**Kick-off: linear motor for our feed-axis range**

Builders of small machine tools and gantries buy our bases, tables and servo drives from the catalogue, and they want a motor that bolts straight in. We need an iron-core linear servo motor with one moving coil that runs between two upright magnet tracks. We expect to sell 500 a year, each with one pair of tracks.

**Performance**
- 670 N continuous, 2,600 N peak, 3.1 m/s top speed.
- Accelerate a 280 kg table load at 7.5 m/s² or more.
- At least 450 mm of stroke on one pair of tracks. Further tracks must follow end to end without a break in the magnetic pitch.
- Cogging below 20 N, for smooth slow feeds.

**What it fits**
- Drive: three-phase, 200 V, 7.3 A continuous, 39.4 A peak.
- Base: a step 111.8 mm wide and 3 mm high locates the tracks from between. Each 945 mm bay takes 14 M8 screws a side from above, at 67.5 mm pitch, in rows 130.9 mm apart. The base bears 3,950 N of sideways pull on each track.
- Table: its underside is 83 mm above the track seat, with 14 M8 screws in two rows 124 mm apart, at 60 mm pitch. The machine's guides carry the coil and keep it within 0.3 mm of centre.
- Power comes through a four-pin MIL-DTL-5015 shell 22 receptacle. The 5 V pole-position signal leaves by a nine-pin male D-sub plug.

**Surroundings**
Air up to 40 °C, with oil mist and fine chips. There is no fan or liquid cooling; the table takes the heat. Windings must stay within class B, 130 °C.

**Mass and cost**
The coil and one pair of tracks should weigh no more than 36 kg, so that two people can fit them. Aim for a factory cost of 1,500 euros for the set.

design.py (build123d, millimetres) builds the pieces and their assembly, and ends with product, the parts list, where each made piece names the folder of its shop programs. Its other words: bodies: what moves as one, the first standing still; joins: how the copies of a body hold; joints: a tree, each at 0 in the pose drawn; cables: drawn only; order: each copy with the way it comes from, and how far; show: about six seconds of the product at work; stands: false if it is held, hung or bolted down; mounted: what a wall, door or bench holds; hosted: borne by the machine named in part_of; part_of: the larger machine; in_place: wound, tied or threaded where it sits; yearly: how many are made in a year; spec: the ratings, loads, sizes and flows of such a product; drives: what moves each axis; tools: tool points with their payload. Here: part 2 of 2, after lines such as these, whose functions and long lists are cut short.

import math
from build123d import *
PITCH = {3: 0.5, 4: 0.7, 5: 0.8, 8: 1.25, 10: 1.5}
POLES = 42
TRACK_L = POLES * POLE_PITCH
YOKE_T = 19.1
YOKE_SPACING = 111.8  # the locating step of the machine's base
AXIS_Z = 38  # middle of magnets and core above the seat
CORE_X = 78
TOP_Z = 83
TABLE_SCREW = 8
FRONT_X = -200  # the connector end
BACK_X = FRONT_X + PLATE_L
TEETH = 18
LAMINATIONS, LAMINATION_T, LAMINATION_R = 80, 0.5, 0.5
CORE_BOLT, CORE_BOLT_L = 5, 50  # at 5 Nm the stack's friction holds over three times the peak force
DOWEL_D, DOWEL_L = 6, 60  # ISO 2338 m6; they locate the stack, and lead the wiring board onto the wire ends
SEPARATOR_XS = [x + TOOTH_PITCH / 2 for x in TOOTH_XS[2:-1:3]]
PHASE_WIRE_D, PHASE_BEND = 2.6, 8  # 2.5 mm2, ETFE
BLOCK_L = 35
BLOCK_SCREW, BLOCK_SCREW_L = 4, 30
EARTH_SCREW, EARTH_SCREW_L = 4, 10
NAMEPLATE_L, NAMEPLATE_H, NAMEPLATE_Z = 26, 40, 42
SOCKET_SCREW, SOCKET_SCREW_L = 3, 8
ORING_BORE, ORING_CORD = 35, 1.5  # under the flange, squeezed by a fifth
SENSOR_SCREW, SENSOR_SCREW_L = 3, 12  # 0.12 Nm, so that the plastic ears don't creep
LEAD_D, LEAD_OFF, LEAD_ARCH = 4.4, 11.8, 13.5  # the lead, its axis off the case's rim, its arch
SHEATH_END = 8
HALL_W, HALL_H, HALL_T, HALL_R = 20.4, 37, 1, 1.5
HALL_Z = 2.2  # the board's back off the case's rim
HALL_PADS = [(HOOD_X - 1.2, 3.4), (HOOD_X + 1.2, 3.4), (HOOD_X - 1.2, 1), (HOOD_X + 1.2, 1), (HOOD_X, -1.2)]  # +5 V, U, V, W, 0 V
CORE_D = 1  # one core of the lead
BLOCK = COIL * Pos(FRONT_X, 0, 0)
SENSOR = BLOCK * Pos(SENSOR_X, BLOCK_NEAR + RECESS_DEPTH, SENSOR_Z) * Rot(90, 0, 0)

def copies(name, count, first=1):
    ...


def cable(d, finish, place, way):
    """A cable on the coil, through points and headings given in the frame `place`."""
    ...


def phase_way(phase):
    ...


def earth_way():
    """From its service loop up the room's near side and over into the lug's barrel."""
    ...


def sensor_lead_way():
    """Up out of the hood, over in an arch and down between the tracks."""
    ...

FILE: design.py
def core_way(x, y):
    """One core of the sensor lead, from the end of the sheath to its pad."""
    bend = 3.2 * CORE_D
    return [((x, SHEATH_END, LEAD_OFF), (0, -1, 0)), ((x, y + bend, LEAD_OFF), (0, -1, 0)), ((x, y, LEAD_OFF - bend), (0, 0, -1)), ((x, y, HALL_Z + HALL_T), (0, 0, -1))]


def track_magnets(k):
    return copies("North magnet", POLES // 2, 1 + k * POLES // 2) + copies("South magnet", POLES // 2, 1 + k * POLES // 2)


def track_steps(k):
    inward = [0, 1 - 2 * k, 0]
    return [{"put": [f"Yoke-{k + 1}"]}, *[{"put": [magnet], "from": inward, "travel": 30} for magnet in track_magnets(k)],
            {"put": [f"Track resin-{k + 1}"], "in_place": "poured"}, {"put": [f"Magnet cover-{k + 1}"], "from": inward, "travel": 30}]


WINDINGS, SEPARATORS = 2 * TEETH, 2 * len(SEPARATOR_XS)
MAGNET_PULL = 3950  # newtons that each track is rated to bear; this core draws 3000 when centred, 3300 at 0.3 off centre
STROKE = [math.ceil(-TRACK_L / 2 - (CORE_X + FRONT_X - BLOCK_L)), math.floor(TRACK_L / 2 - (CORE_X + BACK_X))]  # sensor and core stay within the magnets
RECEPTACLE = "box-mount receptacle MS3102A22-22P, 4 pins size 8, 46 A 500 V, black zinc-plated shell"
EARTH_SEMS = f"pan head screw M{EARTH_SCREW} x {EARTH_SCREW_L} with captive spring washer"
SENSOR_PLUG = "D-sub plug DE-9 male with hood and #4-40 locking screws, 5 V"
FROM_BELOW, FROM_FRONT = [0, 0, -1], [-1, 0, 0]

product = {
    "name": "T-type iron-core linear servo motor, 394 mm coil on 945 mm magnet tracks",
    "yearly": 500,
    "part_of": "machine feed axis (base, linear guides, table, scale and servo drive)",
    "stands": False,
    "mounted": ["Yoke-1", "Yoke-2"],
    "pieces": {
        "Yoke": {"folder": "yoke", "material": "mild steel S235", "finish": "nickel"},
        "North magnet": {"bought": "neodymium block magnet N42SH 40 x 20 x 8, north face out", "material": "sintered neodymium", "finish": "nickel", "grams": 48},
        "South magnet": {"bought": "neodymium block magnet N42SH 40 x 20 x 8, south face out", "material": "sintered neodymium", "finish": "nickel", "grams": 48},
        "Magnet cover": {"folder": "magnet_cover", "material": "stainless steel 304", "finish": "polished stainless steel"},
        "Track resin": {"bought": "epoxy potting resin, black", "material": "epoxy resin", "finish": "black plastic", "grams": 110},
        "Label": {"bought": "self-adhesive polyester label 38 x 11, blank", "material": "PET", "finish": "#dfe4e5 plastic", "grams": 0.06},
        "Mounting plate": {"folder": "mounting_plate", "material": "mild steel S235", "finish": "nickel"},
        "Dowel": {"bought": f"ISO2338 {DOWEL_D}x{DOWEL_L}"},
        "Lamination": {"folder": "lamination", "material": "electrical steel M400-50A", "finish": "grey paint"},
        "Core bolt": {"bought": f"ISO4762 M{CORE_BOLT}x{CORE_BOLT_L}"},
        "Bobbin": {"folder": "bobbin", "material": "PBT-GF30 V0", "finish": "#e6dfc8 plastic"},
        "Winding": {"bought": "enamelled copper wire 1.25 mm, grade 2, 180 C, 55 turns", "material": "copper", "finish": "copper", "grams": 73},
        "Phase separator": {"folder": "phase_separator", "material": "PET", "finish": "white plastic"},
        "Wiring board": {"folder": "wiring_board", "material": "FR4", "finish": "green plastic"},
        "Resin body": {"bought": "heat-conducting filled epoxy casting resin, 1.5 W/mK, 155 C, black", "material": "epoxy resin", "finish": "black plastic", "grams": 1650},
        "Earth lug": {"bought": "bare ring terminal 2.5 mm2, M4", "material": "copper, tinned", "finish": "tin", "grams": 1.2},
        "Spring washer": {"bought": EARTH_SEMS, "material": "zinc steel", "finish": "zinc steel", "grams": 0.19},
        "Earth screw": {"bought": EARTH_SEMS, "material": "zinc steel", "finish": "zinc steel", "grams": 2,
                        "threads": [{"male": True, "d": EARTH_SCREW, "pitch": PITCH[EARTH_SCREW], "from": [0, 0, 0], "to": [0, 0, -EARTH_SCREW_L]}]},
        "End block": {"folder": "end_block", "material": "aluminium 6061-T6", "finish": "black anodised"},
        "Block seal": {"bought": "polyurethane adhesive sealant, oil-resistant, black", "material": "polyurethane", "finish": "black plastic", "grams": 0.7},
        "Nameplate": {"bought": f"self-adhesive polyester label {NAMEPLATE_L} x {NAMEPLATE_H}, blank", "material": "PET", "finish": "#9aa3a6 plastic", "grams": 0.15},
        "Block screw": {"bought": f"ISO4762 M{BLOCK_SCREW}x{BLOCK_SCREW_L}", "finish": "blackened steel"},
        "Receptacle": {"bought": RECEPTACLE, "material": "aluminium", "finish": "black paint", "grams": 45},
        "Receptacle contact": {"bought": RECEPTACLE, "material": "brass", "finish": "silver", "grams": 3.7},
        "Cup sleeve": {"bought": "adhesive-lined heat-shrink sleeve 6/2 x 10, 600 V, 125 C", "material": "polyolefin", "finish": "black plastic", "grams": 0.12},
        "O-ring": {"bought": f"ORING {ORING_BORE}x{ORING_CORD}", "material": "rubber NBR"},
        "Receptacle screw": {"bought": f"ISO7045 M{SOCKET_SCREW}x{SOCKET_SCREW_L}", "finish": "blackened steel"},
        "Sensor case": {"folder": "sensor_case", "material": "PBT-GF30 V0", "finish": "black plastic"},
        "Hall board": {"folder": "hall_board", "material": "FR4", "finish": "green plastic"},
        "Sensor resin": {"bought": "epoxy potting resin, black, for electronics", "material": "epoxy resin", "finish": "black plastic", "grams": 5},
        "Sensor screw": {"bought": f"ISO7045 M{SENSOR_SCREW}x{SENSOR_SCREW_L}", "finish": "blackened steel"},
        "Sensor plug hood": {"bought": SENSOR_PLUG, "material": "ABS", "finish": "grey plastic", "grams": 10},
        "Sensor plug shell": {"bought": SENSOR_PLUG, "material": "steel", "finish": "tin", "grams": 4.2},
    },
    "bodies": {
        "tracks": ["Yoke-1", "Yoke-2"],
        "coil": ["Mounting plate-1", *copies("Dowel", 2), *copies("Lamination", LAMINATIONS), *copies("Core bolt", TEETH), *copies("Bobbin", WINDINGS), *copies("Winding", WINDINGS),
                 *copies("Phase separator", SEPARATORS), "Wiring board-1", "Resin body-1", "Earth lug-1", "Spring washer-1", "Earth screw-1", "End block-1", "Block seal-1", "Nameplate-1",
                 *copies("Block screw", 3), "Receptacle-1", *copies("Receptacle contact", 4), *copies("Cup sleeve", 4), "O-ring-1", *copies("Receptacle screw", 4),
                 "Sensor case-1", "Hall board-1", "Sensor resin-1", *copies("Sensor screw", 2),
                 "Sensor plug hood-1", "Sensor plug shell-1"],  # the plug lies as delivered and moves with the coil; in the machine its lead is tied up to the table
    },
    "joins": [
        *[[magnet, f"Yoke-{k + 1}", "glue"] for k in (0, 1) for magnet in track_magnets(k)],
        *[[f"Track resin-{k}", f"{piece}-{k}", "glue"] for k in (1, 2) for piece in ("Yoke", "Magnet cover")],
        *[[label, "Yoke-1", "glue"] for label in copies("Label", 2)], ["Nameplate-1", "End block-1", "glue"],
        *[[f"Lamination-{k}", f"Lamination-{k + 1}", "glue"] for k in range(1, LAMINATIONS)],
        *[[dowel, "Mounting plate-1", "press"] for dowel in copies("Dowel", 2)],
        *[[f"Winding-{k + 1}", f"Bobbin-{k + 1}", "tie"] for k in range(WINDINGS)],
        *[[bobbin, f"Lamination-{LAMINATIONS // 2}", "glue"] for bobbin in copies("Bobbin", WINDINGS)],  # a dab of adhesive keeps each home against the spine until it is cast in
        *[[winding, "Wiring board-1", "solder"] for winding in copies("Winding", WINDINGS)],
        *[[potted, "Resin body-1", "glue"] for potted in ["Mounting plate-1", "Wiring board-1", *copies("Bobbin", WINDINGS), *copies("Winding", WINDINGS),
                                                          *copies("Phase separator", SEPARATORS), *copies("Lamination", LAMINATIONS)]],
        ["Sensor resin-1", "Sensor case-1", "glue"], ["Sensor resin-1", "Hall board-1", "glue"],
        *[["Block seal-1", piece, "glue"] for piece in ("End block-1", "Mounting plate-1", "Resin body-1")],
        *[[f"Cup sleeve-{k}", f"Receptacle contact-{k}", "glue"] for k in range(1, 5)],
        *[[screw, "Mounting plate-1", "glue"] for screw in copies("Block screw", 3)],
        *[[screw, "End block-1", "glue"] for screw in copies("Receptacle screw", 4) + copies("Sensor screw", 2)],
    ],
    # The machine's guides carry the coil; the motor has no bearing, brake or stop of its own. The range is the whole stroke, before the machine's end margins.
    "joints": [{"name": "travel", "type": "slide", "on": "tracks", "moves": "coil", "at": [CORE_X, 0, AXIS_Z], "axis": [1, 0, 0], "range": STROKE, "hosted": True}],
    # 660 turns a phase give 99 N/A cold: 670 N at 7.3 A with warm magnets, and 2600 N at 39.4 A with the teeth saturating. Back EMF at full speed is 177 V.
    # A phase has 1.1 ohm cold; at rated current the winding reaches about 105 C of its class's 130, in air of 40 C and bolted to the table.
    "drives": [{"joint": "travel", "by": ["North magnet-1", "Winding-1"], "rated": 670, "peak": 2600, "speed": 3100, "brake": False}],
    "tools": [{"on": "Mounting plate-1", "at": [CORE_X, 0, TOP_Z], "payload_kg": 280}],  # the guides bear its weight; the peak force speeds it up at 8.7 m/s2
    # Power: three-phase 200 V from the machine's servo drive, 7.3 A rated and 39.4 A peak, to the receptacle (A U, B V, C W, D earth).
    #   Red, white and black 2.5 mm2 wires run on to the wiring board, which joins twelve windings a phase in series, and the phases in a star.
    #   The green wire earths the plate, and with it the bolted core, the end block by its bare face, and the receptacle's shell by its bare seat.
    # Signal: 5 V, 20 mA from the machine's serial converter to the D-sub plug (1 +5 V, 2 U, 3 V, 4 W, 5 0 V), and by the five-core lead to the Hall board.
    # Fuses, current limit, overload trip, scale, dynamic brake, stop circuit and guards belong to the drive and the machine.
    "cables": [
        *[cable(PHASE_WIRE_D, f"{colour} plastic", BLOCK, phase_way(phase)) for phase, colour in zip("UVW", ("red", "white", "black"))],
        cable(PHASE_WIRE_D, "green plastic", BLOCK, earth_way()),
        cable(LEAD_D, "black rubber", BLOCK, sensor_lead_way()),
        *[cable(CORE_D, f"{colour} plastic", SENSOR, core_way(*pad)) for pad, colour in zip(HALL_PADS, ("red", "yellow", "green", "blue", "black"))],
    ],
    "order": [
        *track_steps(0),
        {"put": copies("Label", 2), "from": [0, -1, 0], "travel": 10},
        {"group": "far track", "steps": track_steps(1)},
        {"put": ["@far track"], "from": [0, 0, 1], "travel": 80},  # the shipping spacers and the machine's 28 track screws are left out
        {"group": "moving coil", "steps": [
            {"put": ["Mounting plate-1"]},
            {"put": copies("Dowel", 2), "from": FROM_BELOW, "travel": 20},
            {"group": "core stack", "steps": [{"put": ["Lamination-1"]}, *[{"put": [lamination], "from": FROM_BELOW, "travel": 10} for lamination in copies("Lamination", LAMINATIONS - 1, 2)]]},
            {"put": ["@core stack"], "from": FROM_BELOW, "travel": 60},
            {"put": copies("Core bolt", TEETH), "from": FROM_BELOW, "travel": 60},
            *[step for k in range(1, WINDINGS + 1) for step in (
                {"group": f"wound bobbin {k}", "steps": [{"put": [f"Bobbin-{k}"]}, {"put": [f"Winding-{k}"], "in_place": "wound"}]},
                {"put": [f"@wound bobbin {k}"], "from": [0, -1 if k <= TEETH else 1, 0], "travel": 70})],
            *[{"put": copies("Phase separator", SEPARATORS // 2, first), "from": [0, side, 0], "travel": 70} for first, side in ((1, -1), (1 + SEPARATORS // 2, 1))],
            {"put": ["Wiring board-1"], "from": FROM_BELOW, "travel": 20},
            {"put": ["Resin body-1"], "in_place": "poured"},
            *[{"put": pieces, "from": FROM_FRONT, "travel": 20} for pieces in (["Earth lug-1"], ["Earth screw-1", "Spring washer-1"])],
            {"group": "sealed block", "steps": [{"put": ["End block-1"]}, {"put": ["Nameplate-1"], "from": [0, 1, 0], "travel": 10}, {"put": ["Block seal-1"], "in_place": "poured"}]},
            {"put": ["@sealed block"], "from": FROM_FRONT, "travel": 80},  # over the four wires, which then stand out through the cut-out
            {"put": copies("Block screw", 3), "from": FROM_FRONT, "travel": 50},
            {"put": ["O-ring-1"], "from": FROM_FRONT, "travel": 30},
            {"group": "wired receptacle", "steps": [{"put": ["Receptacle-1", *copies("Receptacle contact", 4)]}, {"put": copies("Cup sleeve", 4), "from": [1, 0, 0], "travel": 15}]},
            {"put": ["@wired receptacle"], "from": FROM_FRONT, "travel": 39},
            {"put": copies("Receptacle screw", 4), "from": FROM_FRONT, "travel": 35},
            {"group": "polarity sensor", "steps": [{"put": ["Sensor case-1"]}, {"put": ["Hall board-1"], "from": [0, 1, 0], "travel": 15}, {"put": ["Sensor resin-1"], "in_place": "poured"},
                                                   {"put": ["Sensor plug hood-1", "Sensor plug shell-1"], "from": FROM_FRONT, "travel": 20}]},
            {"put": ["@polarity sensor"], "from": [0, -1, 0], "travel": 50},
            {"put": copies("Sensor screw", 2), "from": [0, -1, 0], "travel": 50},
        ]},
        {"put": ["@moving coil"], "from": [1, 0, 0], "travel": 780},
    ],
    "show": [{"move": {"travel": STROKE[1] - 10}, "seconds": 0.8}, {"move": {"travel": STROKE[0] + 10}, "seconds": 1.2},
             *[{"move": {"travel": stop}, "seconds": 0.6} for stop in (-180, -60, 60, 180)], {"move": {"travel": -250}, "seconds": 0.8}, {"move": {"travel": 0}, "seconds": 0.8}],
    "spec": {
        "grams": 36000,
        "volts": 200,
        "size": [None, YOKE_SPACING + 2 * YOKE_T, TOP_Z],
        "mates": [["Mounting plate-1", f"M{TABLE_SCREW}"]],
        "loads": [{"on": f"Yoke-{k}", "newtons": MAGNET_PULL, "way": [0, -side, 0], "at": [CORE_X, side * YOKE_SPACING / 2, AXIS_Z]} for k, side in ((1, -1), (2, 1))],
    },
}
